Hello,

We are fitting out a gait laboratory for a university department. We need one pair of walking legs, moved by air-filled rubber muscles. Students will lead the legs through poses by hand, store the poses and let the laboratory's computer replay them. One set is wanted this year, and no series will follow.

The legs walk straight ahead on a dry, level, sealed floor and carry no payload. Both feet may stay on the floor. A step may take two minutes, but it should gain at least 150 mm. With both soles flat, the hips should be able to sink by at least 40 mm. The cameras are already mounted, so the hip joints must stand 550 to 750 mm above the floor when the legs are straight. The storage cupboard is 400 mm wide inside. One person lifts the legs into it, so 6 kg is the limit.

The control cabinet is in place. It gives dry, oil-free air at 4.5 bar through six feed valves and has six vent valves, all throttled, each with one hose of 5 mm outside and 3 mm bore. It has six analogue inputs and a 10 V reference good for 20 mA. Everything meets the legs in one keyed plug on the floor behind them, with twelve hose ways and ten contacts.

The stop button closes the feeds and opens the vents, and an overhead sling then takes the legs. They must be fit to walk again without repair. A joint that is blocked while its muscle is at full pressure must not damage the frame.

Joint angles should be read without lost motion. Rubber wears, so a technician should be able to change any muscle with hand tools, without taking a leg apart.

Regards

---

**What sets the loads**

The legs weigh about 55 N. A single muscle at 4.5 bar pulls many times that, so the frame is sized for a blocked joint at full pressure. The cabinet's six feeds, six vents and six inputs allow six driven and measured joints: hip, knee and ankle of each leg.

**1. Walking without standing on one foot**

The leg planes are 172 mm apart. To stand on one foot, the weight would have to shift about 55 mm sideways to reach that sole's edge. That needs sideways joints, for which there are no valves. The brief allows both feet on the floor, so the legs shuffle: one sole stands flat while the other foot slides ahead on its toe. All axes are square to the walking plane.

**2. Leg length and joint ranges**

- Thigh 300 mm, shank 285 mm and ankle 66 mm above the floor put the hips at 651 mm.
- The hip swings from 15° back to 35° forward, the knee bends 0 to 50°, and the ankle moves from 20° down to 25° up.
- With flat soles, thigh and shank can each lean 25°, so the hips sink 585 × (1 − cos 25°) = 55 mm.
- The taught step is 195 mm.

**3. One muscle and one spring to a joint**

A muscle only pulls. Opposed pairs would mean twelve muscles and twenty-four valves. One muscle against a steel spring needs one feed and one vent, which is what the cabinet has.

**4. A braided muscle**

A bare latex tube would balloon instead of shortening. I put a 13 × 0.75 mm tube in a polyester braid whose strands lie 20° off the axis.

- Greatest pull without friction: 0.45 × π/4 × (13.5/sin 20°)² × (3 cos² 20° − 1) = 910 N.
- I expect 780 N at the longest and 160 N at the shortest, still to be tested.
- Shortened by 28 %, it swells to 30 mm. A 20 mm tube would pull 2.3 times as much but swell to 45 mm, leaving 5 mm a side between the joint plates for hoses and elbows.

**5. Torque, axis by axis**

The needs of the walk are estimates.

| Joint | Muscle's lever | Muscle less spring, at its short end | Spring gives | Walk needs |
|---|---|---|---|---|
| Hip | 22–41 mm | 4.4 N m | 3.8 N m at 7° back; 5.6 at 35° forward | 3.0; 4.6 to hold the leg out in the air |
| Knee | 18–51 mm | 3.2 N m | 2.9 N m at 10° | 2.4 |
| Ankle | 29–52 mm | 4.4 N m | 2.5 N m at 23° up | 1.5 |

Knee and ankle have torsion springs on their hubs: 3.5 mm wire, nine turns on 18 mm. 206 000 × 3.5⁴ / (10.8 × 18 × 9) gives 17.7 N m a turn, or 49 N mm a degree, and they are wound up 50° from the start.

The hip needs most torque with the leg forward. Its extension spring therefore pulls on a post whose lever grows from 9 to 26 mm as the leg swings ahead.

**6. A frame that leaves its middle free**

The muscle must lie in the leg's plane, or it would twist the leg. A central tube would take that place. Each link is instead two milled rings on three 8 mm rods, with the muscle between them. The rings next to the knee are open behind, so its muscle goes in from there.

Clamps carry the muscle pins on the rods. Their screw tips stand in drilled seats, so the pull does not rely on friction. The worst section is the thigh's front rod below the knee muscle's clamp: 882 N × 23 mm + 225 N × 17 mm = 24 N m, or 480 MPa of bending and 18 of compression if that short piece carried it alone. 6061-T6 yields at about 275 MPa and 7075-T6 at about 500, which would leave almost no margin. This rod is therefore quenched and tempered 42CrMo4, which yields above 750 MPa and adds about 60 g a rod; the others are 7075-T6.

**7. Joints on two bearings**

Each 8 mm steel axle is locked in a hub between the link's inner plates and runs in two ball bearings in the outer parts. Most are 688s. At the hip's inner side the spring adds 215 × 114/99 = 248 N to half the muscle's pull, at most about 700 N if both act the same way. That is the static limit of a 688, so a 608 sits there. The axle sees 700 N × 22 mm = 15 N m, or about 310 MPa, so it is 42CrMo4.

**8. A pelvis glued round a bar**

Each hip's two bearings sit in separate boards, 99 mm apart, and must line up. An aluminium box would need all four bores machined after joining, and at equal thickness would weigh about four times as much as wood. I use 11 mm ash boards, glued up with a ground 30 mm bar through the four housing holes. The two inner boards have 0.5 mm of play at each end until the epoxy sets.

**9. A foot that grips flat and slides on its toe**

The sole has a rubber tread, the toe a PTFE glide equally proud. With half the weight on each, the toe drags with at most 27.5 × 0.2 = 5.5 N, and the tread holds 27.5 × 0.6 = 16.5 N. The toe is hinged and pressed flat by a small spring.

**10. Angles, hoses and leads**

- Six 5 kΩ potentiometers draw 12 mA from 10 V. Each blade sits in a squeezed rubber piece in the axle's slot: no play, and no third bearing.
- Each leg sends three wipers and two supply wires, ten contacts in all.
- The knee's and ankle's hoses are tied at the hip and run down inside the rods, with slack loops for the joints' travel.

**Making one set**

Everything comes from stock, without dies or moulds.

- Turned: hubs, axles, pins, rods, bosses, housings, sensor mounts, muscle terminals (then milled).
- Milled: rings, clamps, soles, toe blocks, toe glides; ash boards are sawn and milled.
- Laser cut: joint plates, toe walls, rubber treads and couplings; foot walls are also bent.
- Coiled: springs.
- Bought: bearings, potentiometers, elbows, tube, braid, ferrules, hinges, plug, screws.

**Assembly**

1. Glue the pelvis round the bar, draw the bar and fit housings and inner hip bearings.
2. Crimp each muscle in a jig and test it for leaks.
3. Slide clamps on to the rods and close the rods with their rings.
4. Press the hubs between their plates, with the torsion springs on those of knee and ankle, and screw the plates into the rings.
5. Build the feet.
6. Join pelvis, thigh, shank and foot with the axles and pin in the muscles. The ankle muscle goes in before its foot.
7. Fit couplings and sensors, and zero them with the legs straight.
8. Hook on the hip springs slack, then draw up their yoke with one bolt.
9. Lay hoses and leads, and lead every joint through its range by hand.

**Check against the brief**

- One set: met.
- Step of 150 mm: to be tested; 195 mm is planned.
- Two minutes a step: to be tested. At 5°/s, the hip's or knee's full range takes 10 s.
- Poses led by hand: to be tested. All six angles can be stored, but a vented joint's spring pushes back with up to 5.6 N m. How the computer lets the air follow the hand has to be worked out.
- Hips sink 40 mm: met, 55 mm.
- Hip height: met, 651 mm.
- Width 400 mm: met, 323 mm over the hip sensors.
- Mass 6 kg: to be tested; 5.6 kg is an estimate, hoses and leads included. The covers, the added stops and any fittings for the sling must fit into the 0.4 kg left; their mass has to be worked out.
- Air, valves, inputs and plug: met, with twelve hoses, ten contacts and 12 mA.
- Blocked joint: to be tested. The worst section, in the thigh's front rod, sees 480 + 18 = 498 MPa, two thirds of what its steel bears before it yields. The notch of the lock screw's seat just above, on the stretched side, is not in this sum and must be added to it.
- Overhead sling: not shown. Where it holds the pelvis, clear of hoses and springs, is still to be settled.
- Stop without repair: to be tested. The stops have no buffers. A hip spring releases 4.9 N m × 0.87 rad = 4.3 J against the end of its slot in the ash, and a knee spring releases 3.7 N m × 0.87 rad = 3.2 J. If a joint flies back, it can dent its stop. Rubber could not catch it: the knee's stop lies about 10 mm from the axis, where 3.2 J in 1 mm of squeeze means 3200 N. The throttled vents must let the joints back slowly, to be tried with the stop button from each joint's spring-wound end; after a burst muscle or a lost hose, the stops must be looked at. A student's finger would fare worse than the metal, and its protection is missed: the gaps that close before and behind at hip, knee and ankle need covers that bend with the joint and come off for a muscle change. How they are cut and held, clear of the hoses through each joint's range, has to be worked out.
- No lost motion: to be tested at the couplings.
- Muscle change: met at the knee and hip if a crimped spare is ready, though the hip's pin also carries hose ties that must be renewed. Missed at the ankle, where the foot comes off first. The shank's lower ring must open behind, like those at the knee; its stiffness has to be worked out, and the muscle's way past the rear clamp tried.

Two more weak spots remain. Trapped air holds a pose only softly, so the computer must go on correcting it during a pause. The knee's bent end and the ankle's toes-down end have no hard stop and rely on the computer's limits. The ankle's toes-up end is held only by its taut muscle, so the foot must be held down while that muscle is changed. All three ends need hard stops.

I have yet to put the covers, the open ankle ring, these three stops and the sling's hold on the pelvis into the model that follows. All hold up its release.

design.py (build123d, millimetres) builds the pieces and their assembly, and ends with product, the parts list, where each made piece names the folder of its shop programs. Its other words: bodies: what moves as one, the first standing still; joins: how the copies of a body hold; joints: a tree, each at 0 in the pose drawn; stops: copies that meet at the end of a range; loops: pins that close a linkage; springs: their two ends; cables: drawn only; order: each copy with the way it comes from, and how far; show: about six seconds of the product at work; beside: lies by the product; slings: cloth or cord fast to two bodies; yearly: how many are made in a year; spec: the ratings, loads, sizes and flows of such a product; drives: what moves each axis; balances: it walks, flies, swims or balances; tolerances: datums, sizes and fits that matter, by piece. Part 1 of 3:

FILE: design.py
"""A link's frame has its origin on the joint that carries it: x ahead, y to the robot's left, z up the link."""
import math
from collections import defaultdict

from build123d import *


# ---------------------------------------------------------------- skeleton
THIGH, SHANK = 300, 285
LEG_Y = 86  # each leg's plane from the middle
RANGE = {"hip": (-15, 35), "knee": (0, 50), "ankle": (-20, 25), "toe": (0, 70)}  # from the straight leg
PELVIS_TILT = -2.5
POSE = {"right": {"hip": 31, "knee": 27, "ankle": -1.5, "toe": 0},
        "left": {"hip": -7, "knee": 39, "ankle": 18.2, "toe": 50}}

# ---------------------------------------------------------------- shop sizes
BREAK = 0.4  # lead-in on bores and shaft ends
CLEAR = {2.5: 2.9, 3: 3.4, 4: 4.5, 6: 6.6}
PITCH = {2.5: 0.45, 3: 0.5, 4: 0.7, 5: 0.8, 6: 1}
PLATE, THICK_PLATE, SHEET = 3.42, 6.35, 1.9  # stock gauges
DOWEL_D, DOWEL_L, DOWEL_HOLE, DOWEL_DEEP = 3, 8, 2.97, 7.5  # ISO 2338; they bring each pair of bearings into line
LOCK_WASHER = {3: (5.5, 3.2, 0.45), 4: (7, 4.3, 0.5)}  # outside, bore and thickness; they keep the preload of screws that clamp little metal

# ---------------------------------------------------------------- pelvis
PELVIS_BACK, PELVIS_FRONT, PELVIS_LOW, PELVIS_TOP = -113, 73, -27, 39
BOARD, TENON_H = 11, 24
BAY = 40  # a leg's plane to the boards on either side of it
DADO_DEEP, DADO_W = 5, BOARD + 0.1
# The pelvis is glued up on a ground 30 mm bar through the four housings' holes, which brings them into line; the bearers float in their dados until the epoxy sets.
BEARER_PLAY = 0.5  # at each end
PELVIS_W = 2 * (LEG_Y + BAY + BOARD)
PELVIS_H, PELVIS_MID = PELVIS_TOP - PELVIS_LOW, (PELVIS_TOP + PELVIS_LOW) / 2
BEARER_Y = LEG_Y - BAY - BOARD / 2
HIP_ANCHOR = (-41, 12)
COLLAR_D, COLLAR_L, SLIP_BORE = 14, 7, 8.1  # centre the hip muscles on their anchors, and keep the anchors in
HOUSING_D, HOUSING_FLANGE_D, HOUSING_FLANGE_T = 30, 34, 2
GLUE_GAP = 0.06

# ---------------------------------------------------------------- hip springs
# Each lies between the bearers and pulls on a post ahead of its hip. Its lever grows as the leg swings forward, as the leg's own moment does.
HIP_SPRING = {"wire": 3, "outer": 21, "active_coils": 20, "free_length": 93}
POST_R, POST_ANGLE, HORN_R = 32, 22, 9.5  # from the hip axis, and above the straight leg's forward line
POST_D, POST_L, POST_PLAY, POST_SPIGOT_L, POST_NECK_D = 12, 36.5, 0.5, 24, 7.4  # its spigot is locked in a second hub, between the lugs' horns
HOOK_D, HOOK_W, HOOK_END = 7.5, 3.15, 1.5  # the grooves for the springs' eyes
# Both springs are hooked on slack, with the thighs forward; one bolt then draws their yoke back against the pelvis.
YOKE_D, YOKE_L, YOKE_Z, YOKE_BOLT_L, YOKE_WASHER = 14, 54, 24, 55, (18, 6.4, 1.6)
YOKE = (PELVIS_BACK + BOARD + YOKE_D / 2, YOKE_Z)
POST_HOOK = POST_L - HOOK_END - HOOK_W / 2
POST = (POST_R * math.cos(math.radians(POST_ANGLE)), POST_R * math.sin(math.radians(POST_ANGLE)))

# ---------------------------------------------------------------- rings and rods
RING_L, RING_H, RING_X = 88, 28, -20
RING_WALL, RING_BACK_R, RING_FILLET = 3, 17, 4.5
FRONT_ROD_X, REAR_ROD_X, REAR_ROD_Y = 20, -49, 33
ROD_D, ROD_BOSS_R = 8, 6
ROD_SEAT_D, ROD_SEAT_DEEP, KNEE_SEAT_DEEP, ROD_TAP_DEEP = 8.1, 16, 1.5, 12
ROD_HEAD_D, ROD_HEAD_DEEP, SHELF_HEAD_DEEP = 7.5, 5, 24
PLATE_SCREWS = (9, 19)
LUG_DOWEL, LUG_FLAT_L = sum(PLATE_SCREWS) / 2, 28  # the knee ring is flat inside where its lugs lie
NOTCH_W, NOTCH_DEEP = 44, 23.5  # room for a muscle's lower end
KNEE_GAP_W, KNEE_NOTCH_W, KNEE_NOTCH_DEEP = 55, 64, 19.5  # the knee ring is open behind for the muscle, and undercut for the cheeks
LUG_RISE, KNEE_RISE, CHEEK_DROP = 23, 16, 66  # joint axis to the nearest ring: hip and ankle, above the knee, below the knee
ROD_XY = [(FRONT_ROD_X - RING_X, 0), (REAR_ROD_X - RING_X, REAR_ROD_Y), (REAR_ROD_X - RING_X, -REAR_ROD_Y)]
THIGH_FRONT_ROD = THIGH - LUG_RISE - KNEE_RISE - 2 * (RING_H - ROD_SEAT_DEEP)
THIGH_REAR_ROD = THIGH_FRONT_ROD - ROD_SEAT_DEEP + KNEE_SEAT_DEEP
SHANK_ROD = SHANK - CHEEK_DROP - LUG_RISE - 2 * (RING_H - ROD_SEAT_DEEP)

# ---------------------------------------------------------------- joints
EAR_R = 16
INNER_Y = 31  # outer faces of the knee cheeks and of the hip and ankle lugs; a full muscle has room between them
OUTER_Y = INNER_Y + 0.5
CARRIER_Y = OUTER_Y + THICK_PLATE  # outer faces of the knee lugs and ankle bosses
HIP_CARRIER_Y = BAY + BOARD + HOUSING_FLANGE_T
CHEEK_BACK, CHEEK_TOP, CHEEK_CORNER, CHEEK_NOSE_R = -61, -14, 8, 5  # the nose meets the knee ring when the leg is straight
KNEE_LUG_BACK, LUG_BACK, LUG_HEEL = -60, -58, 13
TONGUE_W, PLATE_CORNER = 14, 2
BEARING_BORE, BEARING_D, BEARING_W = 8, 16, 5  # 688 ball bearing
PILOT_H, SHOULDER_D, SEAT_PRESS = 0.5, 14, 0.01
HIP_BEARING_D, HIP_BEARING_W, HIP_SHOULDER_D = 22, 7, 18  # 608 ball bearing, on the side where the hip's spring pulls
SEAT_D, SEAT_DEEP = BEARING_D - SEAT_PRESS, BEARING_W + PILOT_H
HUB_D, HUB_SEAT_D, HUB_PRESS = 16, 12, 0.04
HUB_RELIEF_D, HUB_RELIEF_DEEP = 8.2, 4  # under the press fits, which close the bore a little
HUB_BARREL_D, HUB_BOSS_Y, HUB_SCREW_Y = 13.5, 12, 22  # the barrel is the arbor of the knee's or the ankle's spring
AXLE_D, AXLE_PLAY = BEARING_BORE - 0.01, 0.1
AXLE_HEAD_D, AXLE_HEAD_H, AXLE_SLOT_W, AXLE_SLOT_DEEP = 10.4, 5, 7, 3.5
AXLE_FLAT, SCREW_SEAT_W, END_TAP_DEEP = 0.5, 5, 10.5
SPACER_L = HIP_CARRIER_Y - SEAT_DEEP - INNER_Y - AXLE_PLAY
BOSS_D, SENSOR_BOSS_D, BOSS_SEAT_D = 27, 31, 20
MOUNT_FLANGE_T, MOUNT_NECK_D, MOUNT_H, MOUNT_BORE, MOUNT_FLOOR = 3, 17, 11, 13, 5
MOUNT_SCREWS, MOUNT_TAP_DEEP = [(0, 12.5), (0, -12.5)], 5
POT_D, POT_H, POT_SEAT_D, POT_PLAY, POT_SHAFT_D, POT_BLADE_T = 20, 11, 10, 0.05, 6, 2.98  # plain 10 mm pilot, 6 mm shaft
POT_SCREW_Z = MOUNT_H - MOUNT_FLOOR / 2  # the potentiometer is turned to its zero, and locked by a set screw
# A rubber coupling lies in the axle's slot and grips the blade: it turns the sensor without play, and leaves the axle to its two ball bearings.
COUPLING_L, COUPLING_T, COUPLING_R, COUPLING_SQUEEZE = 11, 3, 2, 0.15  # the squeeze at each flank of slot and blade
COUPLING_EYE_L, COUPLING_EYE_R = 6.4, 0.5

# ---------------------------------------------------------------- knee and ankle springs
# A torsion spring on each hub opposes the muscle: 49 N mm a degree. Its upper leg nests in the ring above, beside the front rod; its lower leg
# is held back with a cord while the joint goes together, and then lies behind a screw in the inner cheek, or behind a rib of the sole.
COIL_WIRE, COIL_R, COIL_TURNS, COIL_PITCH, COIL_PRELOAD = 3.5, 9, 9, 3.7, 50  # the preload in degrees, with the muscle at its longest
COIL_Y, COIL_NEST, COIL_RIB_NEST = 9.2, 20, 5  # the upper leg's place outward, and how far the legs reach into ring and sole
CATCH_LEAN, CATCH_REACH, CATCH_TAIL = 15, 40, 6  # the knee spring's lower leg: its lean backward, and its length to the screw and beyond

# ---------------------------------------------------------------- clamps and pins
PIN_D, PIN_PLAY, PIN_HEAD_D, PIN_HEAD_H, PIN_TAIL = 8, 0.04, 10, 1, 2.5
CLIP_GROOVE_D, CLIP_T, CLIP_GROOVE_W = 6, 0.7, 0.8  # DIN 6799 E-clip
CLAMP_H, CLAMP_W, CLAMP_BORE, FORK_GAP = 24, 18, 8.1, 8.4
REAR_CLAMP_W = 2 * (REAR_ROD_Y + ROD_BOSS_R)
REAR_EAR_Y, REAR_EAR_HOLE, SCOOP_W, SCOOP_DEEP = REAR_ROD_Y - ROD_BOSS_R, PIN_HEAD_D + 0.2, 40, 6  # the scoop clears the ankle muscle
CLAMP_REACH, REAR_REACH, CLAMP_NOSE, FORK_DEEP = 23, 14, 8, 12.5  # pin to front rod; pin to rear rods; rod to the screws' face; pin to the fork's floor
FRONT_CLAMP_RODS, REAR_CLAMP_RODS = [(CLAMP_REACH, 0)], [(REAR_REACH, REAR_ROD_Y), (REAR_REACH, -REAR_ROD_Y)]
LOCK_SCREWS = {"Long lock screw": 4.5, "Short lock screw": -4.5}
LOCK_SEAT_D, LOCK_SEAT_DEEP = 3.2, 1.2  # the screws' tips stand in seats in the rods, and bear the muscle's pull in shear
HIP_PIN = (FRONT_ROD_X - CLAMP_REACH, -155)  # on the thigh
KNEE_TOP_PIN = (FRONT_ROD_X - CLAMP_REACH, -239)  # on the thigh
KNEE_LOW_PIN = (REAR_ROD_X - REAR_REACH, -174)  # on the shank
ANKLE_PIN = (FRONT_ROD_X - CLAMP_REACH, -148)  # on the shank
HEEL_PIN = (-53, -24)  # on the foot

# ---------------------------------------------------------------- muscles
# Each is a latex tube in a braid, crimped on to two terminals. It is limp and only pulls: filled, it grows thicker and shorter.
TUBE_D, TUBE_WALL, BRAID_T, BRAID_ANGLE = 13, 0.75, 0.5, 20  # at rest; the braid's angle to the axis
SPAN = {"hip": 110, "knee": 113, "ankle": 122.5}  # between the ferrules at rest; the joints' ranges take 28 % of it at most
SWELL_L = 20  # from a ferrule to the full girth
TERMINAL_D, TERMINAL_L, EYE_T, TANG_L, SHORT_TANG_L = 19, 10, 8, 14, 8  # the short tang has no fork to clear
SPIGOT_L, GROOVE_D, GROOVE_W, LAND_D, LAND_L, FERRULE_D = 10, 9, 3, 11.8, 5.5, 17  # the tube seals on the land; the ferrule locks the braid behind the ridge
PORT_IN, PORT_FLAT, PORT_TAP_DEEP, PORT_DEEP, AIR_D = 5, 8.3, 5.2, 7.3, 4  # M5 port to ISO 16030, on a flat for its gasket
AIR_DEEP = SPIGOT_L + PORT_IN + AIR_D / 2
STEM_D, STEM_EYE_R, STEM_EYE_SHANK_D, STEM_EYE_L = 6, 8, 10, 22
STEM = {"hip": 4.5, "knee": 48}  # the hip's muscle reaches lower down, for its stroke
STUD_L, STUD_IN, STUD_TAP_DEEP, RELIEF_W, RELIEF_D, LOCK_NUT_H = 13, 7.5, 10.5, 1.6, 3.8, 2.5  # the eye is set for length and angle, and locked by a nut
AIR_BAR = 4.5
# At that pressure a muscle pulls 780 N at its longest (910 without friction, the most that it can) and 160 N at its shortest. Torques in N m:
#           spring, long to short end     muscle less spring: greatest, at its short end     the walk asks of the spring
#   hip     5.6 to 2.9                    12, 4.4                                            3.0 at -7 degrees; 4.6 holds the leg out in the air at 35
#   knee    2.5 to 4.9                    15, 3.2                                            2.4 at 10 degrees
#   ankle   2.4 to 4.6                    20, 4.4                                            1.5 at 23 degrees
TORQUE = {"hip": (5.2, 12), "knee": (3.7, 15), "ankle": (3.5, 20)}  # rated: the spring's way, at mid-range; peak: the muscle's way
HOSE_D, NUT_L = 5, 8
ELBOWS = {"Elbow": (21, 14), "Long elbow": (16, 38)}  # from the muscle's axis to the corner, and from there to the nut's mouth
VENTS = {"hip": ("Elbow", 0, 20), "knee": ("Long elbow", 90, 38), "ankle": ("Elbow", 90, 0)}  # lower elbow, its turn from behind to the inner side, and its lean

# ---------------------------------------------------------------- feet
HEEL_X, HEEL_TOP, SOLE_LOW, SOLE_T, TREAD_T = -100, -11, -65, 13, 1
FOOT_Y, NOSE_Y = INNER_Y + 1, INNER_Y - 3  # inner faces of the walls
WALL_BEND_R, HEEL_GAP, STEP_X, STEP_ANGLE = 5, 0.4, 90, 12
INSTEP, NOSE_TOP, NOSE_ANGLE = (20, 2), -29, 20
SOLE_TOP = SOLE_LOW + SOLE_T
KNUCKLE_R, LEAF_T, LEAF_L, HINGE_W = 2, 1, 13, 20
HINGE_SCREW_X, HINGE_SCREW_Y, HINGE_TAP_DEEP = 8, 5, 6
TOE_HINGE = (143, SOLE_TOP + KNUCKLE_R)
STEP_END = STEP_X + (FOOT_Y - NOSE_Y) / math.tan(math.radians(STEP_ANGLE))
SOLE_SCREWS, SOLE_SCREW_Z, SOLE_TAP_DEEP = [-76 + 50 * k for k in range(5)], SOLE_LOW + SOLE_T / 2, 7.5
HEEL_DOWEL_X, NOSE_DOWEL_X = -86, 134
DOWEL_SLOT_L, DOWEL_SLOT_W = 4, 3.06  # the heel's dowel places a wall; the nose's stands in a slot, and only keeps it from turning
RIB_W, RIM, SOLE_FLOOR, POCKET_R = 8, 2.5, 2, 4.5
RIB_L, BARE_NOSE = 12, 12  # the ribs stop short of the middle, and the tread short of the toe
TOE_L, TOE_TOP, TOE_R, TOE_SCREWS = 54, 20, 19, (11, 41)
GLIDE_T, GLIDE_SCREWS, GLIDE_HEAD_SUNK, GLIDE_TAP_DEEP = 3.5, (8, 44), 0.5, 6.5  # PTFE under the toe, as proud as the tread
FOOT_TRUNNION, TOE_TRUNNION = (128, -46), (35, 9)
TRUNNION_D, JOURNAL_D, JOURNAL_L, TRUNNION_PLAY = 8, 6, 3.2, 0.2  # between the walls
TOE_ROD_D, TOE_ROD_L = 3, 60
TOE_SPRING = {"wire": 0.8, "outer": 6, "active_coils": 22, "free_length": 52}
HEEL_BOSS_T, HEEL_SLEEVE_D, HEEL_LAND, HEEL_RELIEF_D = 2.5, 12, 6, 8.4  # the pin bears only at the walls
TAG_AT, TAG_SIZE, TAG_SCREWS, WALL_STUD = (3, -39), (24, 20, 7.5), (-6, 6), (82, -21)
SUNK_HEAD_D = 6.72  # ISO 10642 M3
WALL_NUTS = [(TAG_AT[0] + x, TAG_AT[1]) for x in TAG_SCREWS] + [WALL_STUD]

# ---------------------------------------------------------------- leads and hoses
STRIP_SIZE, STRIP_SCREWS, STRIP_Z, STRIP_WAYS, STRIP_PITCH = (46, 14, 11), (-19, 19), 2, 5, 6
PILOT_D, PILOT_DEEP = 2, 8  # for the strips' screws
LEAD_D, HARNESS_D, HARNESS_TWIST, HARNESS_R = 1.5, 3, 72, 2.6
LEAD_HOLE_D, CHEEK_LEAD_HOLE = 3, (-13, -60)
TAPE_W, TAPE_T, TAPES = 8, 0.3, {"thigh": (-84, -192), "shank": (-214,)}
TIE_Y, TIE_W, TIE_T, TIE_SLOPE = 17.5, 3, 0.8, 20  # strain relief of the long hoses, on the hip anchor
TIE_RISE = (PIN_D + HOSE_D) / 2 + TIE_T
STAPLE_Y, STAPLE_WIRE, STAPLE_LEG, STAPLE_PILOT = -70, 1.3, 11, 1.2  # holds the harness on the pelvis's back
STAPLE_HALF = HARNESS_D + STAPLE_WIRE / 2
PLUG_AT, PLUG_SIZE, PLUG_PITCH, PLUG_HARNESS_Y = (-470, 0), (44, 56, 26), 9, -21  # lies on the floor


# ================================================================ helpers
def turned(outline):
    """Half section about Z from (diameter, z) corners."""
    with BuildSketch(Plane.XZ) as half:
        with BuildLine():
            Polyline([(d / 2, z) for d, z in outline], close=True)
        make_face()
    return half.sketch


def tangent(point, radius, sense):
    """Where a line from the point touches a circle about the origin; sense 1 is anticlockwise from the point."""
    angle = math.atan2(point[1], point[0]) + sense * math.acos(radius / math.hypot(*point))
    return radius * math.cos(angle), radius * math.sin(angle)


def corners(sketch, points):
    """The sketch's vertices at these points."""
    return [v for v in sketch.vertices() if any(math.dist((v.X, v.Y), p) < 1e-3 for p in points)]


def drilled_deep(thread, depth):
    """Full-diameter depth of the drilled hole under a blind thread."""
    return depth + 2 * PITCH[thread]


def blind(diameter, depth, at, along):
    """A drilled hole with its point, as a solid to take away."""
    point = diameter / 2 / math.tan(math.radians(59))
    with BuildPart() as hole:
        revolve(turned([(0, 0), (diameter, 0), (diameter, depth), (0, depth + point)]), Axis.Z)
    return Plane(origin=at, z_dir=along) * hole.part


def tapped(thread, depth, at, along, drilled=None):
    """A blind thread at its major diameter over its tapping hole, as a solid to take away."""
    core, deep = thread - PITCH[thread], drilled or drilled_deep(thread, depth)
    point = core / 2 / math.tan(math.radians(59))
    with BuildPart() as hole:
        revolve(turned([(0, 0), (thread, 0), (thread, depth), (core, depth), (core, deep), (0, deep + point)]), Axis.Z)
    return Plane(origin=at, z_dir=along) * hole.part


def stud(z, way):
    """Corners of an M5 stud, from its relief at the shoulder z to its tip."""
    return [(RELIEF_D, z), (RELIEF_D, z + way * RELIEF_W), (5, z + way * RELIEF_W), (5, z + way * (STUD_L - 0.6)), (RELIEF_D, z + way * STUD_L)]


def spigot(z, way):
    """Corners of a terminal's spigot from the shoulder z to its face: groove, ridge and land."""
    ridge = SPIGOT_L - LAND_L
    steps = [(GROOVE_D, 0), (GROOVE_D, GROOVE_W), (TUBE_D, GROOVE_W), (TUBE_D, ridge), (LAND_D, ridge), (LAND_D, SPIGOT_L - BREAK), (LAND_D - 2 * BREAK, SPIGOT_L)]
    return [(d, z + way * h) for d, h in steps]


def groove(over, root, middle, width):
    """Corners of a groove in a shaft, upward."""
    return [(over, middle - width / 2), (root, middle - width / 2), (root, middle + width / 2), (over, middle + width / 2)]


def swung(at, angle):
    """The point (x, z), turned anticlockwise about the origin."""
    cos, sin = math.cos(math.radians(angle)), math.sin(math.radians(angle))
    return at[0] * cos - at[1] * sin, at[0] * sin + at[1] * cos


# ================================================================ pelvis
def hip_holes():
    with BuildSketch() as holes:
        Circle(HOUSING_D / 2)
        with Locations(HIP_ANCHOR):
            Circle(PIN_D / 2)
    return holes.sketch


def make_pelvis_side():
    with BuildPart() as side:
        with BuildSketch():
            with Locations(((PELVIS_BACK + PELVIS_FRONT) / 2, PELVIS_MID)):
                Rectangle(PELVIS_FRONT - PELVIS_BACK, PELVIS_H)
            with Locations((PELVIS_BACK, PELVIS_MID), (PELVIS_FRONT, PELVIS_MID)):
                Rectangle(2 * BOARD, TENON_H, mode=Mode.SUBTRACT)
        extrude(amount=BOARD)
        extrude(hip_holes(), BOARD, mode=Mode.SUBTRACT)
    return side.part


def post_slot():
    """The spring post swings in it; its ends are the hip's stops."""
    with BuildSketch() as slot:
        with BuildLine():
            path = CenterArc((0, 0), POST_R, POST_ANGLE + RANGE["hip"][0], RANGE["hip"][1] - RANGE["hip"][0])
        SlotArc(path, POST_D + 2 * POST_PLAY)
    return slot.sketch


def make_hip_bearer():
    with BuildPart() as bearer:
        with BuildSketch():
            with Locations(((PELVIS_BACK + PELVIS_FRONT) / 2, PELVIS_MID)):
                Rectangle(PELVIS_FRONT - PELVIS_BACK - 2 * (BOARD - DADO_DEEP + BEARER_PLAY), PELVIS_H)
        extrude(amount=BOARD)
        extrude(hip_holes(), BOARD, mode=Mode.SUBTRACT)
        extrude(post_slot(), BOARD, dir=(0, 0, 1), mode=Mode.SUBTRACT)
    return bearer.part


def make_pelvis_front():
    with BuildPart() as end:
        with BuildSketch():
            Rectangle(PELVIS_W - 2 * BOARD, PELVIS_H)
            Rectangle(PELVIS_W, TENON_H)
        extrude(amount=BOARD)
        with BuildSketch(Plane.XY.offset(BOARD)):
            with GridLocations(2 * BEARER_Y, 0, 2, 1):
                Rectangle(DADO_W, PELVIS_H)
        extrude(amount=-DADO_DEEP, mode=Mode.SUBTRACT)
    return end.part


STRIP_PILOTS = [(side * LEG_Y + x, STRIP_Z, BOARD) for side in (1, -1) for x in STRIP_SCREWS]
YOKE_HOLE = (0, YOKE_Z - PELVIS_MID, BOARD)
STAPLE_PILOTS = [(STAPLE_Y + side * STAPLE_HALF, PELVIS_H / 2, BOARD / 2) for side in (1, -1)]


def make_pelvis_back():
    with BuildPart() as back:
        add(make_pelvis_front())
        with Locations(YOKE_HOLE):
            Hole(CLEAR[6] / 2)
        for at in STRIP_PILOTS:
            add(blind(PILOT_D, PILOT_DEEP, at, (0, 0, -1)), mode=Mode.SUBTRACT)
        for at in STAPLE_PILOTS:
            add(blind(STAPLE_PILOT, STAPLE_LEG + 1, at, (0, -1, 0)), mode=Mode.SUBTRACT)
    return back.part


def seat_outline(deep, outside=BEARING_D, width=BEARING_W, shoulder=SHOULDER_D):
    """Corners of a bearing seat and its shoulder, from the far face up to the mouth at z = 0."""
    seat, floor = outside - SEAT_PRESS, -width - PILOT_H
    return [(shoulder, -deep), (shoulder, floor), (seat, floor), (seat, -0.3), (seat + 0.6, 0)]


def housing_outline(*bearing):
    deep, body = HOUSING_FLANGE_T + BOARD, HOUSING_D - GLUE_GAP
    return [(HOUSING_FLANGE_D - 2 * BREAK, 0), (HOUSING_FLANGE_D, -BREAK), (HOUSING_FLANGE_D, -HOUSING_FLANGE_T), (body, -HOUSING_FLANGE_T),
            (body, 1 - deep), (body - 2, -deep)], seat_outline(deep, *bearing)


def make_hip_housing():
    outside, inside = housing_outline()
    with BuildPart() as housing:
        revolve(turned(outside + inside), Axis.Z)
        for x, y in MOUNT_SCREWS:
            add(tapped(2.5, MOUNT_TAP_DEEP, (x, y, 0), (0, 0, -1)), mode=Mode.SUBTRACT)
    return housing.part


def inner_housing_outline():
    return housing_outline(HIP_BEARING_D, HIP_BEARING_W, HIP_SHOULDER_D)


def make_inner_hip_housing():
    outside, inside = inner_housing_outline()
    with BuildPart() as housing:
        revolve(turned(outside + inside), Axis.Z)
    return housing.part


def anchor_outline():
    d, half = PIN_D - PIN_PLAY, BAY + BOARD
    return [(d - 2 * BREAK, -half), (d, BREAK - half), (d, half - BREAK), (d - 2 * BREAK, half)]


def make_hip_anchor():
    half = BAY + BOARD
    with BuildPart() as anchor:
        revolve(turned([(0, -half), *anchor_outline(), (0, half)]), Axis.Z)
        add(tapped(5, END_TAP_DEEP, (0, 0, half), (0, 0, -1)), mode=Mode.SUBTRACT)
    return anchor.part


def collar_outline():
    return [(COLLAR_D - 2 * BREAK, 0), (COLLAR_D, BREAK), (COLLAR_D, COLLAR_L - BREAK), (COLLAR_D - 2 * BREAK, COLLAR_L)]


def make_collar():
    with BuildPart() as collar:
        revolve(turned([(SLIP_BORE, 0), *collar_outline(), (SLIP_BORE + 2 * BREAK, COLLAR_L), (SLIP_BORE, COLLAR_L - BREAK)]), Axis.Z)
        with Locations(Plane.YZ.offset(COLLAR_D / 2) * Pos(0, COLLAR_L / 2)):
            Hole(3 / 2, COLLAR_D / 2)
    return collar.part


POST_NECK, YOKE_HOOK = HUB_SCREW_Y - INNER_Y, LEG_Y - INNER_Y - POST_HOOK


def post_outline():
    d = PIN_D - PIN_PLAY
    return [(d - 2 * BREAK, -POST_SPIGOT_L), (d, BREAK - POST_SPIGOT_L), *groove(d, POST_NECK_D, POST_NECK, SCREW_SEAT_W), (d, 0), (POST_D, 0),
            *groove(POST_D, HOOK_D, POST_HOOK, HOOK_W), (POST_D, POST_L - BREAK), (POST_D - 2 * BREAK, POST_L)]


def make_spring_post():
    with BuildPart() as post:
        revolve(turned([(0, -POST_SPIGOT_L), *post_outline(), (0, POST_L)]), Axis.Z)
    return post.part


def yoke_outline():
    upper = [*groove(YOKE_D, HOOK_D, YOKE_HOOK, HOOK_W), (YOKE_D, YOKE_L / 2 - BREAK), (YOKE_D - 2 * BREAK, YOKE_L / 2)]
    return [(d, -z) for d, z in upper[::-1]] + upper


def make_spring_yoke():
    with BuildPart() as yoke:
        revolve(turned([(0, -YOKE_L / 2), *yoke_outline(), (0, YOKE_L / 2)]), Axis.Z)
        with Locations(Plane.YZ):
            Hole(6 / 2)
    return yoke.part


# ================================================================ rings, rods and plates
def ring_oval(half_w, inset):
    """The ring's outline, round in front and with two round corners behind."""
    with BuildSketch() as oval:
        front = RING_L / 2 - half_w
        with BuildLine():
            Polyline((front, half_w - inset), (inset - RING_L / 2, half_w - inset), (inset - RING_L / 2, inset - half_w), (front, inset - half_w))
            ThreePointArc((front, inset - half_w), (RING_L / 2 - inset, 0), (front, half_w - inset))
        make_face()
        fillet(oval.vertices().group_by(Axis.X)[0], RING_BACK_R - inset)
    return oval.sketch


def ring_plan(inner_y):
    """An oval band with a round boss for each rod."""
    outside, inside = ring_oval(inner_y + RING_WALL, 0), ring_oval(inner_y + RING_WALL, RING_WALL)
    with BuildSketch() as plan:
        add(outside)
        add(inside, mode=Mode.SUBTRACT)
        if inner_y == CARRIER_Y:
            RectangleRounded(LUG_FLAT_L, 2 * inner_y, RING_FILLET, mode=Mode.SUBTRACT)
        with Locations(*ROD_XY):
            Circle(ROD_BOSS_R)
        fillet([v for v in plan.vertices() for x, y in ROD_XY if abs(math.dist((v.X, v.Y), (x, y)) - ROD_BOSS_R) < 1e-3 and abs(v.Y - y) > 1e-3], RING_FILLET)
    return plan.sketch


# (width, depth from z = 0) of what is cut from each ring's back. Those above and below the knee are open, so that its muscle goes in from behind.
RING_NOTCHES = {"Ring": [(NOTCH_W, NOTCH_DEEP)], "Open ring": [(NOTCH_W, RING_H)], "Knee ring": [(KNEE_GAP_W, RING_H), (KNEE_NOTCH_W, KNEE_NOTCH_DEEP)]}


def make_ring(name="Ring"):
    """The plates stand on z = 0 and the rods come from +z. The knee ring is wider, and its rear rods stand on shelves over the cheeks' way."""
    knee = name == "Knee ring"
    with BuildPart() as ring:
        extrude(ring_plan(CARRIER_Y if knee else INNER_Y), RING_H, dir=(0, 0, 1))
        for x, y in ROD_XY:
            shelf = knee and y != 0
            with Locations((x, y, RING_H)):
                CounterSinkHole(ROD_SEAT_D / 2, ROD_SEAT_D / 2 + 0.3, KNEE_SEAT_DEEP if shelf else ROD_SEAT_DEEP, 90)
            with Locations(Plane((x, y, 0), z_dir=(0, 0, -1))):
                CounterBoreHole(CLEAR[4] / 2, ROD_HEAD_D / 2, SHELF_HEAD_DEEP if shelf else ROD_HEAD_DEEP, RING_H)
        for width, deep in RING_NOTCHES[name]:
            with Locations((-RING_L / 2, 0, deep / 2)):
                Box(RING_L, width, deep, mode=Mode.SUBTRACT)
        with Locations(*[Plane.XZ * Pos(0, z) for z in PLATE_SCREWS]):
            Hole(CLEAR[3] / 2)
        if knee:
            with Locations(Plane.XZ * Pos(0, LUG_DOWEL)):
                Hole(DOWEL_D / 2)
    return ring.part


def make_open_ring():
    return make_ring("Open ring")


def make_knee_ring():
    return make_ring("Knee ring")


def rod_outline(length):
    return [(ROD_D - 2 * BREAK, 0), (ROD_D, BREAK), (ROD_D, length - BREAK), (ROD_D - 2 * BREAK, length)]


def lock_seats(drop, *pins):
    """Where the lock screws of these pins' clamps meet a rod, from its upper end; drop: of its upper ring."""
    return [-pin[1] - z - drop - RING_H + ROD_SEAT_DEEP for pin in pins for z in LOCK_SCREWS.values()]


ROD_SEATS = {"Thigh front rod": lock_seats(LUG_RISE, HIP_PIN, KNEE_TOP_PIN), "Shank rod": lock_seats(CHEEK_DROP, ANKLE_PIN), "Shank rear rod": lock_seats(CHEEK_DROP, KNEE_LOW_PIN)}


def make_rod(length, seats=()):
    with BuildPart() as rod:
        revolve(turned([(0, 0), *rod_outline(length), (0, length)]), Axis.Z)
        for z, way in ((0, 1), (length, -1)):
            add(tapped(4, ROD_TAP_DEEP, (0, 0, z), (0, 0, way)), mode=Mode.SUBTRACT)
        for z in seats:
            with Locations(Plane.YZ.offset(ROD_D / 2) * Pos(0, z)):
                Hole(LOCK_SEAT_D / 2, LOCK_SEAT_DEEP)
    return rod.part


def make_thigh_front_rod():
    return make_rod(THIGH_FRONT_ROD, ROD_SEATS["Thigh front rod"])


def make_thigh_rear_rod():
    return make_rod(THIGH_REAR_ROD)


def make_shank_rod():
    return make_rod(SHANK_ROD, ROD_SEATS["Shank rod"])


def make_shank_rear_rod():
    return make_rod(SHANK_ROD, ROD_SEATS["Shank rear rod"])


def tongue(ring_face):
    """Corners of the tongue that reaches into a ring from its face, front to back."""
    tip = ring_face + math.copysign(RING_H, ring_face)
    return [(RING_X + TONGUE_W / 2, ring_face), (RING_X + TONGUE_W / 2, tip), (RING_X - TONGUE_W / 2, tip), (RING_X - TONGUE_W / 2, ring_face)]


def tongue_holes(ring_face):
    return [(RING_X, ring_face + math.copysign(z, ring_face)) for z in PLATE_SCREWS]


def ear_plan(ring_face, back, back_r=PLATE_CORNER):
    """A plate with a round ear about the joint axis, a shoulder on the ring's face and a tongue; back: its rear corners."""
    way = math.copysign(1, ring_face)
    touch = tangent(back[-1], EAR_R, way)
    with BuildSketch() as plan:
        with BuildLine():
            Polyline((EAR_R, 0), (EAR_R, ring_face), *tongue(ring_face), *back, touch)
            ThreePointArc(touch, (0, -way * EAR_R), (EAR_R, 0))
        make_face()
        fillet(corners(plan, tongue(ring_face)), PLATE_CORNER)
        fillet(corners(plan, back[1:]), back_r)
    return plan.sketch


def cheek_plan():
    with BuildSketch() as plan:
        add(ear_plan(-CHEEK_DROP, [(CHEEK_BACK, -CHEEK_DROP), (CHEEK_BACK, CHEEK_TOP), (CHEEK_TOP - EAR_R * math.sqrt(2), CHEEK_TOP)], CHEEK_CORNER))
        Rectangle(EAR_R, KNEE_RISE, align=(Align.MIN, Align.MIN))
        fillet(corners(plan, [(EAR_R, KNEE_RISE)]), CHEEK_NOSE_R)
    return plan.sketch


def lug_plan():
    return ear_plan(LUG_RISE, [(LUG_BACK, LUG_RISE), (LUG_BACK, LUG_HEEL)])


def hip_lug_plan():
    """A lug with a horn for the spring post's hub; it hangs with its tongue downward, so the horn lies at -y."""
    with BuildSketch() as plan:
        add(lug_plan())
        SlotCenterPoint((POST[0] / 2, -POST[1] / 2), (POST[0], -POST[1]), 2 * HORN_R)
    return plan.sketch


def knee_lug_plan():
    return ear_plan(KNEE_RISE, [(KNEE_LUG_BACK, KNEE_RISE), (KNEE_LUG_BACK, KNEE_RISE - 2)])


def make_inner_plate(plan, ring_face, seats, holes=()):
    """holes: (diameter, x, z) of any others."""
    with BuildPart() as plate:
        extrude(plan, PLATE, dir=(0, 0, 1))
        with Locations(*seats):
            Hole(HUB_SEAT_D / 2)
        with Locations(*tongue_holes(ring_face)):
            Hole(3 / 2)
        for diameter, x, z in holes:
            with Locations((x, z)):
                Hole(diameter / 2)
    return plate.part


HUB_SEATS, HIP_SEATS = [(0, 0)], [(0, 0), (POST[0], -POST[1])]
CATCH = swung((COIL_R + (COIL_WIRE + 4) / 2, -CATCH_REACH), -CATCH_LEAN)  # the M4 screw ahead of the knee spring's lower leg


def make_cheek():
    return make_inner_plate(cheek_plan(), -CHEEK_DROP, HUB_SEATS, [(LEAD_HOLE_D, *CHEEK_LEAD_HOLE)])


def make_inner_cheek():
    return make_inner_plate(cheek_plan(), -CHEEK_DROP, HUB_SEATS, [(4, *CATCH)])


def make_lug():
    return make_inner_plate(lug_plan(), LUG_RISE, HUB_SEATS)


def make_hip_lug():
    return make_inner_plate(hip_lug_plan(), LUG_RISE, HIP_SEATS)


KNEE_DOWEL = (RING_X, KNEE_RISE + LUG_DOWEL)


def make_right_knee_lug():
    """The bearing's seat opens at z = 0."""
    with BuildPart() as lug:
        extrude(knee_lug_plan(), THICK_PLATE, dir=(0, 0, -1))
        revolve(turned([(0, -THICK_PLATE), *seat_outline(THICK_PLATE), (0, 0)]), Axis.Z, mode=Mode.SUBTRACT)
        with Locations(*tongue_holes(KNEE_RISE)):
            Hole(3 / 2)
        with Locations(KNEE_DOWEL):
            Hole(DOWEL_HOLE / 2)
        with Locations(*MOUNT_SCREWS):
            Hole(2.5 / 2)
    return lug.part


def make_left_knee_lug():
    return mirror(make_right_knee_lug(), Plane.XY)


# ================================================================ hubs, axles and sensor mounts
def hub_outline():
    """A barrel and a boss between the inner plates, and a seat at each end that is pressed into them."""
    seat, shoulder, relief = HUB_SEAT_D + HUB_PRESS, INNER_Y - PLATE, INNER_Y - HUB_RELIEF_DEEP
    end = [(seat, shoulder), (seat, INNER_Y - BREAK), (seat - 2 * BREAK, INNER_Y)]
    body = [(HUB_BARREL_D, -shoulder), (HUB_BARREL_D, HUB_BOSS_Y), (HUB_D, HUB_BOSS_Y), (HUB_D, shoulder)]
    bore = [(BEARING_BORE + 2 * BREAK, INNER_Y), (HUB_RELIEF_D, INNER_Y - 0.3), (HUB_RELIEF_D, relief), (BEARING_BORE, relief - 0.06)]
    return [(d, -z) for d, z in end[::-1]] + body + end, bore + [(d, -z) for d, z in bore[::-1]]


def make_hub():
    outside, inside = hub_outline()
    with BuildPart() as hub:
        revolve(turned(outside + inside), Axis.Z)
        with Locations(Plane.YZ.offset(HUB_D / 2) * Pos(0, HUB_SCREW_Y)):
            Hole(4 / 2, HUB_D / 2)
    return hub.part


def axle_outline(carrier_y):
    head = carrier_y - PILOT_H
    tail = -head - AXLE_PLAY
    return [(AXLE_D - 2 * BREAK, tail), (AXLE_D, tail + BREAK), (AXLE_D, head), (AXLE_HEAD_D, head), (AXLE_HEAD_D, head + AXLE_HEAD_H - BREAK), (AXLE_HEAD_D - 2 * BREAK, head + AXLE_HEAD_H)]


def make_axle(carrier_y=CARRIER_Y, keeper=True):
    """The hub's set screw bears on the flat; the slot in the head takes the sensor's coupling."""
    outline = axle_outline(carrier_y)
    tail, top = outline[0][1], outline[-1][1]
    with BuildPart() as axle:
        revolve(turned([(0, tail), *outline, (0, top)]), Axis.Z)
        if keeper:
            add(tapped(5, END_TAP_DEEP, (0, 0, tail), (0, 0, 1)), mode=Mode.SUBTRACT)
        with Locations((AXLE_D / 2, 0, HUB_SCREW_Y)):
            Box(2 * AXLE_FLAT, AXLE_D, SCREW_SEAT_W, mode=Mode.SUBTRACT)
        with Locations((0, 0, top)):
            Box(2 * AXLE_HEAD_D, AXLE_SLOT_W, 2 * AXLE_SLOT_DEEP, mode=Mode.SUBTRACT)
    return axle.part


def make_hip_axle():  # its head and the spacer hold it in the outer bearing; its tail floats in the inner one
    return make_axle(HIP_CARRIER_Y, keeper=False)


def coupling_eye():
    with BuildSketch() as eye:
        RectangleRounded(COUPLING_EYE_L, POT_BLADE_T - 2 * COUPLING_SQUEEZE, COUPLING_EYE_R)
    return eye.sketch


def make_flexible_coupling():  # as cut, before slot and blade squeeze it
    with BuildPart() as coupling:
        with BuildSketch():
            RectangleRounded(COUPLING_L, AXLE_SLOT_W + 2 * COUPLING_SQUEEZE, COUPLING_R)
            add(coupling_eye(), mode=Mode.SUBTRACT)
        extrude(amount=COUPLING_T)
    return coupling.part


def make_hip_spacer():
    with BuildPart() as spacer:
        revolve(turned([(SLIP_BORE, 0), (AXLE_HEAD_D, 0), (AXLE_HEAD_D, SPACER_L), (SLIP_BORE + 2 * BREAK, SPACER_L), (SLIP_BORE, SPACER_L - BREAK)]), Axis.Z)
    return spacer.part


def mount_outline():
    pilot, floor = BEARING_D - 0.05, MOUNT_H - MOUNT_FLOOR
    return ([(pilot, -PILOT_H), (pilot, 0), (SENSOR_BOSS_D, 0), (SENSOR_BOSS_D, MOUNT_FLANGE_T - BREAK), (SENSOR_BOSS_D - 2 * BREAK, MOUNT_FLANGE_T),
             (MOUNT_NECK_D, MOUNT_FLANGE_T), (MOUNT_NECK_D, MOUNT_H)],
            [(POT_SEAT_D + 2 * BREAK, MOUNT_H), (POT_SEAT_D, MOUNT_H - BREAK), (POT_SEAT_D, floor), (MOUNT_BORE, floor), (MOUNT_BORE, -PILOT_H)])


def make_sensor_mount():
    outside, inside = mount_outline()
    with BuildPart() as mount:
        revolve(turned(outside + inside), Axis.Z)
        with Locations(*MOUNT_SCREWS):
            Hole(CLEAR[2.5] / 2)
        with Locations(Plane.YZ.offset(MOUNT_NECK_D / 2) * Pos(0, POT_SCREW_Z)):
            Hole(3 / 2, MOUNT_NECK_D / 2)
    return mount.part


def boss_outline(diameter):
    flange, seat = CARRIER_Y - FOOT_Y - SHEET, BOSS_SEAT_D - GLUE_GAP
    return ([(diameter - 2 * BREAK, 0), (diameter, -BREAK), (diameter, -flange), (seat, -flange), (seat, BREAK - THICK_PLATE), (seat - 2 * BREAK, -THICK_PLATE)],
            seat_outline(THICK_PLATE))


def make_ankle_boss():
    outside, inside = boss_outline(BOSS_D)
    with BuildPart() as boss:
        revolve(turned(outside + inside), Axis.Z)
    return boss.part


def make_sensor_boss():
    outside, inside = boss_outline(SENSOR_BOSS_D)
    with BuildPart() as boss:
        revolve(turned(outside + inside), Axis.Z)
        with Locations(*MOUNT_SCREWS):
            Hole(2.5 / 2)
    return boss.part


# ================================================================ clamps and pins
def clamp_side(front):
    """Side view of a clamp: a round ear about the pin and a square body as far as front."""
    with BuildSketch(Plane.XZ) as side:
        Circle(CLAMP_H / 2)
        Rectangle(front, CLAMP_H, align=(Align.MIN, Align.CENTER))
    return side.sketch


def make_clamp(width, rods):
    """A fork for a muscle's eye, which is slid on to the rods and locked to each by two screws."""
    front = rods[0][0] + CLAMP_NOSE
    with BuildPart() as clamp:
        extrude(clamp_side(front), width / 2, both=True)
        with Locations((FORK_DEEP, 0, 0)):
            Box(2 * CLAMP_H, FORK_GAP, CLAMP_H, align=(Align.MAX, Align.CENTER, Align.CENTER), mode=Mode.SUBTRACT)
        with Locations(Plane.XZ):
            Hole(PIN_D / 2)
        with Locations(*rods):
            Hole(CLAMP_BORE / 2)
        with Locations(*[Plane((front, y, z), z_dir=(1, 0, 0)) for x, y in rods for z in LOCK_SCREWS.values()]):
            Hole(3 / 2, CLAMP_NOSE)
    return clamp.part


def make_front_clamp():
    return make_clamp(CLAMP_W, FRONT_CLAMP_RODS)


def make_rear_clamp():
    """The fork in its middle takes the same pin as a front clamp, through a hole in the outer ear."""
    with BuildPart() as clamp:
        add(make_clamp(REAR_CLAMP_W, REAR_CLAMP_RODS))
        with Locations(*[(FORK_DEEP, side * (CLAMP_W / 2 + REAR_EAR_Y) / 2, 0) for side in (1, -1)]):
            Box(2 * CLAMP_H, REAR_EAR_Y - CLAMP_W / 2, CLAMP_H, align=(Align.MAX, Align.CENTER, Align.CENTER), mode=Mode.SUBTRACT)
        with Locations(*[Plane((0, side * REAR_CLAMP_W / 2, 0), z_dir=(0, side, 0)) for side in (1, -1)]):
            Hole(REAR_EAR_HOLE / 2, REAR_CLAMP_W / 2 - REAR_EAR_Y)
        with Locations((REAR_REACH + CLAMP_NOSE, 0, 0)):
            Box(2 * SCOOP_DEEP, SCOOP_W, CLAMP_H, mode=Mode.SUBTRACT)
    return clamp.part


HEEL_GRIP = 2 * (FOOT_Y + SHEET + HEEL_BOSS_T)


def pin_outline(grip):
    d, clip = PIN_D - PIN_PLAY, -grip - 0.1
    tip = clip - PIN_TAIL
    return [(d - 2 * BREAK, tip), (d, tip + BREAK), *groove(d, CLIP_GROOVE_D, clip - CLIP_GROOVE_W / 2, CLIP_GROOVE_W),
            (d, 0), (PIN_HEAD_D, 0), (PIN_HEAD_D, PIN_HEAD_H - 0.3), (PIN_HEAD_D - 0.6, PIN_HEAD_H)]


def make_clamp_pin(grip=CLAMP_W):
    outline = pin_outline(grip)
    with BuildPart() as pin:
        revolve(turned([(0, outline[0][1]), *outline, (0, PIN_HEAD_H)]), Axis.Z)
    return pin.part


def make_heel_pin():
    return make_clamp_pin(HEEL_GRIP)


# ================================================================ muscles
def eye_flats(length):
    """What is milled from both sides of a ball end to leave its eye, as far as length from the pin."""
    with BuildSketch(Plane.XY.offset(-length)) as flats:
        with GridLocations(0, EYE_T + TERMINAL_D, 1, 2):
            Rectangle(2 * TERMINAL_D, TERMINAL_D)
    return flats.sketch


def air_way(shoulder, way, turn=0):
    """The hole from the spigot's face, the port that meets it and the port's flat, as a solid to take away; turn: the port's, from behind."""
    port = shoulder - way * PORT_IN
    with BuildPart() as air:
        with Locations((-PORT_FLAT, 0, shoulder - way * TERMINAL_L / 2)):
            Box(TERMINAL_D, TERMINAL_D, TERMINAL_L, align=(Align.MAX, Align.CENTER, Align.CENTER))
        add(tapped(5, PORT_TAP_DEEP, (-PORT_FLAT, 0, port), (1, 0, 0), PORT_DEEP))
        add(blind(AIR_D, AIR_DEEP, (0, 0, shoulder + way * SPIGOT_L), (0, 0, -way)))
    return air.part.rotate(Axis.Z, turn)


def upper_face(tang):
    return tang + TERMINAL_L + SPIGOT_L


def upper_terminal_outline(tang):
    return [(TERMINAL_D, 0), (TERMINAL_D, -tang - TERMINAL_L), *spigot(-tang - TERMINAL_L, -1)]


def make_upper_terminal(tang=TANG_L, turn=0):
    with BuildPart() as terminal:
        revolve(turned([(0, 0), *upper_terminal_outline(tang), (0, -upper_face(tang))]), Axis.Z)
        Sphere(TERMINAL_D / 2)
        extrude(eye_flats(tang), tang + TERMINAL_D, mode=Mode.SUBTRACT)
        with Locations(Plane.XZ):
            Hole(PIN_D / 2)
        add(air_way(-tang - TERMINAL_L, -1, turn), mode=Mode.SUBTRACT)
    return terminal.part


def make_hip_terminal():
    return make_upper_terminal(SHORT_TANG_L)


def make_heel_terminal():
    return make_upper_terminal(SHORT_TANG_L, VENTS["ankle"][1])


def stud_shoulder(joint):
    return -SPIGOT_L - TERMINAL_L - STEM[joint]


def lower_terminal_outline(joint):
    low = -SPIGOT_L - TERMINAL_L
    return [*spigot(-SPIGOT_L, 1)[::-1], (TERMINAL_D, -SPIGOT_L), (TERMINAL_D, low + BREAK), (TERMINAL_D - 2 * BREAK, low),
            (STEM_D, low), (STEM_D, stud_shoulder(joint)), *stud(stud_shoulder(joint), -1)]


def make_lower_terminal(joint="hip"):
    """Spigot, body and stem in one piece, so that no thread has to hold air."""
    with BuildPart() as terminal:
        revolve(turned([(0, 0), *lower_terminal_outline(joint), (0, stud_shoulder(joint) - STUD_L)]), Axis.Z)
        add(air_way(-SPIGOT_L, 1), mode=Mode.SUBTRACT)
    return terminal.part


def make_knee_terminal():
    return make_lower_terminal("knee")


def stem_eye_outline():
    neck = math.sqrt(STEM_EYE_R ** 2 - (STEM_EYE_SHANK_D / 2) ** 2)
    return [(STEM_EYE_SHANK_D, -neck), (STEM_EYE_SHANK_D, BREAK - STEM_EYE_L), (STEM_EYE_SHANK_D - 2 * BREAK, -STEM_EYE_L)]

def make_stem_eye():
    with BuildPart() as eye:
        revolve(turned([(0, 0), *stem_eye_outline(), (0, -STEM_EYE_L)]), Axis.Z)
        Sphere(STEM_EYE_R)
        extrude(eye_flats(TANG_L), TANG_L + TERMINAL_D, mode=Mode.SUBTRACT)
        with Locations(Plane.XZ):
            Hole(PIN_D / 2)
        add(tapped(5, STUD_TAP_DEEP, (0, 0, -STEM_EYE_L), (0, 0, 1)), mode=Mode.SUBTRACT)
    return eye.part


def swell(joint, span):
    """How much a muscle's radius has grown at this length: the braid's strands keep theirs."""
    rest = math.radians(BRAID_ANGLE)
    angle = math.acos(math.cos(rest) * span / SPAN[joint])
    return (TUBE_D + BRAID_T) / 2 * (math.sin(angle) / math.sin(rest) - 1)


def make_skin(joint, span, inside, outside):
    """A layer of a filled muscle, about its middle; inside, outside: (diameter, depth in the ferrule) corners of its faces."""
    mouth, grown = span / 2, swell(joint, span)
    radii = inside[0][0] / 2, outside[0][0] / 2
    with BuildPart() as skin:
        with BuildSketch(Plane.XZ):
            with BuildLine():
                Polyline([(d / 2, mouth + z) for d, z in inside + outside[::-1]])
                for r in radii:
                    TangentArc((r + grown, mouth - SWELL_L), (r, mouth), tangent=(0, 1))
                    Line((r + grown, mouth - SWELL_L), (r + grown, 0))
                Line([(r + grown, 0) for r in radii])
            make_face()
            mirror(about=Plane.XZ)
        revolve(axis=Axis.Z)
    return skin.part


def make_muscle_tube(joint, span):
    return make_skin(joint, span, [(LAND_D, 0), (LAND_D, LAND_L)], [(TUBE_D, 0), (TUBE_D, LAND_L)])


def over_ridge(gap):
    """(diameter, depth in the ferrule) corners of a face that follows the tube, the ridge and the groove at this gap."""
    behind = SPIGOT_L - GROOVE_W + gap
    return [(TUBE_D + 2 * gap, 0), (TUBE_D + 2 * gap, behind), (GROOVE_D + 2 * gap, behind), (GROOVE_D + 2 * gap, SPIGOT_L)]


def make_muscle_braid(joint, span):
    return make_skin(joint, span, over_ridge(0), over_ridge(BRAID_T))


def make_ferrule():  # as crimped, from its mouth at z = 0
    with BuildPart() as ferrule:
        revolve(turned([*over_ridge(BRAID_T), (FERRULE_D, SPIGOT_L), (FERRULE_D, BREAK), (FERRULE_D - 2 * BREAK, 0)]), Axis.Z)
    return ferrule.part


def make_sleeve(outer, bore, length):
    with BuildPart() as sleeve:
        with BuildSketch():
            Circle(outer / 2)
            Circle(bore / 2, mode=Mode.SUBTRACT)
        extrude(amount=length)
    return sleeve.part


# ================================================================ feet
HEEL_BEND_X = HEEL_X + SHEET + WALL_BEND_R
NOSE_CORNER = (TOE_HINGE[0] - (NOSE_TOP - TOE_HINGE[1]) * math.tan(math.radians(NOSE_ANGLE)), NOSE_TOP)


def foot_side(heel_x=HEEL_X, stretch=0):
    """Side view of a foot wall; laid flat, its heel lies further back and its nose further ahead."""
    rear, front = tangent((HEEL_BEND_X, HEEL_TOP), EAR_R, -1), tangent(INSTEP, EAR_R, 1)
    nose = [(x + stretch, z) for x, z in ((TOE_HINGE[0], SOLE_LOW), TOE_HINGE, NOSE_CORNER)]
    with BuildSketch() as side:
        with BuildLine():
            Polyline(rear, (HEEL_BEND_X, HEEL_TOP), (heel_x, HEEL_TOP), (heel_x, SOLE_LOW), *nose, INSTEP, front)
            ThreePointArc(front, (0, EAR_R), rear)
        make_face()
        fillet(corners(side, [INSTEP]), 10)
        fillet(corners(side, nose[-1:]), 3)
    return side.sketch


def wall_plan():
    """Top view of a wall on the +y side: round the heel, along the foot, and a step inward before the toe."""
    slip = SHEET * math.tan(math.radians(STEP_ANGLE / 2))
    inner = [(HEEL_X + SHEET, HEEL_GAP / 2), (HEEL_X + SHEET, FOOT_Y), (STEP_X, FOOT_Y), (STEP_END, NOSE_Y), (TOE_HINGE[0], NOSE_Y)]
    outer = [(HEEL_X, HEEL_GAP / 2), (HEEL_X, FOOT_Y + SHEET), (STEP_X + slip, FOOT_Y + SHEET), (STEP_END + slip, NOSE_Y + SHEET), (TOE_HINGE[0], NOSE_Y + SHEET)]
    with BuildSketch() as plan:
        with BuildLine():
            Polyline(inner + outer[::-1], close=True)
        make_face()
        fillet(corners(plan, [inner[1], inner[2], outer[3]]), WALL_BEND_R)
        fillet(corners(plan, [outer[1], outer[2], inner[3]]), WALL_BEND_R + SHEET)
    return plan.sketch


def wall_holes(outer):
    """(diameter, x, z) of a foot wall's holes; the outer walls have three more, for M3 screws."""
    holes = [(BOSS_SEAT_D, 0, 0), (HEEL_SLEEVE_D, *HEEL_PIN), (JOURNAL_D, *FOOT_TRUNNION)] + [(CLEAR[4], x, SOLE_SCREW_Z) for x in SOLE_SCREWS]
    return holes + [(DOWEL_D, HEEL_DOWEL_X, SOLE_SCREW_Z)] + ([(CLEAR[3], *at) for at in WALL_NUTS] if outer else [])


def dowel_slot():
    with BuildSketch(Plane.XZ) as slot:
        with Locations((NOSE_DOWEL_X, SOLE_SCREW_Z)):
            SlotOverall(DOWEL_SLOT_L, DOWEL_SLOT_W)
    return slot.sketch


def make_foot_wall(outer):
    with BuildPart() as wall:
        extrude(wall_plan(), -SOLE_LOW + 1, both=True)
        extrude(Plane.XZ * foot_side(), 2 * FOOT_Y, both=True, mode=Mode.INTERSECT)
        for diameter, x, z in wall_holes(outer):
            with Locations(Plane.XZ * Pos(x, z)):
                Hole(diameter / 2)
        extrude(dowel_slot(), 2 * FOOT_Y, both=True, mode=Mode.SUBTRACT)
    return wall.part


def make_left_outer_wall():
    return make_foot_wall(True)


def make_right_inner_wall():
    return make_foot_wall(False)


def make_right_outer_wall():
    return mirror(make_foot_wall(True), Plane.XZ)


def make_left_inner_wall():
    return mirror(make_foot_wall(False), Plane.XZ)


def sole_plan():
    heel, ease = HEEL_X + SHEET + 0.3, 1  # clear of the walls' bends
    half = [(heel, FOOT_Y), (STEP_X - ease, FOOT_Y), (STEP_END - ease, NOSE_Y), (TOE_HINGE[0], NOSE_Y)]
    with BuildSketch() as plan:
        with BuildLine():
            Polyline([(x, -y) for x, y in half] + half[::-1], close=True)
        make_face()
        fillet(corners(plan, [(heel, FOOT_Y), (heel, -FOOT_Y)]), WALL_BEND_R)
    return plan.sketch


def wall_y(x):
    """Inner face of the foot wall at a screw or dowel."""
    return FOOT_Y if x < STEP_X else NOSE_Y


def sole_pockets():
    """(middle, length, width) of the pockets between the screws' ribs, and of the channel through them."""
    ends = SOLE_SCREWS
    pockets = [((a + b) / 2, b - a - RIB_W, 2 * (wall_y(b) - RIM)) for a, b in zip(ends, ends[1:])]
    return pockets + [((ends[0] + ends[-1]) / 2, ends[-1] - ends[0] - 2 * RIB_W, 2 * (FOOT_Y - RIB_L))]


def make_block(plan, top, thick, pockets, side_screws, hinge_x, dowels=()):
    """A sole or toe block: pocketed from above, tapped from both sides for the walls and from above for the hinge."""
    with BuildPart() as block:
        extrude(Plane.XY.offset(top) * plan, thick, dir=(0, 0, -1))
        with BuildSketch(Plane.XY.offset(top)):
            for x, length, width in pockets:
                with Locations((x, 0)):
                    RectangleRounded(length, width, POCKET_R)
        extrude(amount=SOLE_FLOOR - thick, mode=Mode.SUBTRACT)
        for side in (1, -1):
            for x, y in side_screws:
                add(tapped(4, SOLE_TAP_DEEP, (x, side * y, top - SOLE_T / 2), (0, -side, 0)), mode=Mode.SUBTRACT)
            for x, y in dowels:
                add(blind(DOWEL_HOLE, DOWEL_DEEP, (x, side * y, top - SOLE_T / 2), (0, -side, 0)), mode=Mode.SUBTRACT)
            add(tapped(3, HINGE_TAP_DEEP, (hinge_x, side * HINGE_SCREW_Y, top), (0, 0, -1)), mode=Mode.SUBTRACT)
    return block.part


SOLE_SIDE_SCREWS, TOE_SIDE_SCREWS = [(x, wall_y(x)) for x in SOLE_SCREWS], [(x, NOSE_Y) for x in TOE_SCREWS]
SOLE_SIDE_DOWELS = [(x, wall_y(x)) for x in (HEEL_DOWEL_X, NOSE_DOWEL_X)]


def make_sole():
    return make_block(sole_plan(), SOLE_TOP, SOLE_T, sole_pockets(), SOLE_SIDE_SCREWS, TOE_HINGE[0] - HINGE_SCREW_X, SOLE_SIDE_DOWELS)


TOE_LOW = SOLE_LOW - TOE_HINGE[1]
GLIDE_TOP = TOE_LOW - TREAD_T + GLIDE_T
TOE_POCKET = [(sum(TOE_SCREWS) / 2, TOE_SCREWS[1] - TOE_SCREWS[0] - RIB_W, 2 * (NOSE_Y - RIM))]


def toe_plan():
    tip = TOE_L - 2
    with BuildSketch() as plan:
        Rectangle(tip, 2 * NOSE_Y, align=(Align.MIN, Align.CENTER))
        fillet(corners(plan, [(tip, NOSE_Y), (tip, -NOSE_Y)]), WALL_BEND_R)
    return plan.sketch


def make_toe_block():
    with BuildPart() as block:
        add(make_block(toe_plan(), -KNUCKLE_R, -KNUCKLE_R - GLIDE_TOP, TOE_POCKET, TOE_SIDE_SCREWS, HINGE_SCREW_X))
        for x in GLIDE_SCREWS:
            add(tapped(3, GLIDE_TAP_DEEP, (x, 0, GLIDE_TOP), (0, 0, 1)), mode=Mode.SUBTRACT)
    return block.part


def make_sole_tread():
    plan = sole_plan()
    with BuildPart() as tread:
        with BuildSketch():
            offset(plan, -1, kind=Kind.INTERSECTION)
            with Locations((TOE_HINGE[0], 0)):
                Rectangle(2 * BARE_NOSE, 2 * FOOT_Y, mode=Mode.SUBTRACT)
        extrude(amount=TREAD_T, dir=(0, 0, 1))
    return tread.part


def glide_plan():
    with BuildSketch() as plan:
        with Locations((TOE_L / 2 - 1, 0)):
            RectangleRounded(TOE_L - 4, 2 * NOSE_Y - 2, 4)
    return plan.sketch


def make_toe_glide():  # the swinging foot slides on its face at z = 0
    with BuildPart() as glide:
        extrude(glide_plan(), GLIDE_T)
        with Locations(*[Plane((x, 0, 0), z_dir=(0, 0, -1)) for x in GLIDE_SCREWS]):
            CounterSinkHole(CLEAR[3] / 2, SUNK_HEAD_D / 2 + GLIDE_HEAD_SUNK, counter_sink_angle=90)
    return glide.part
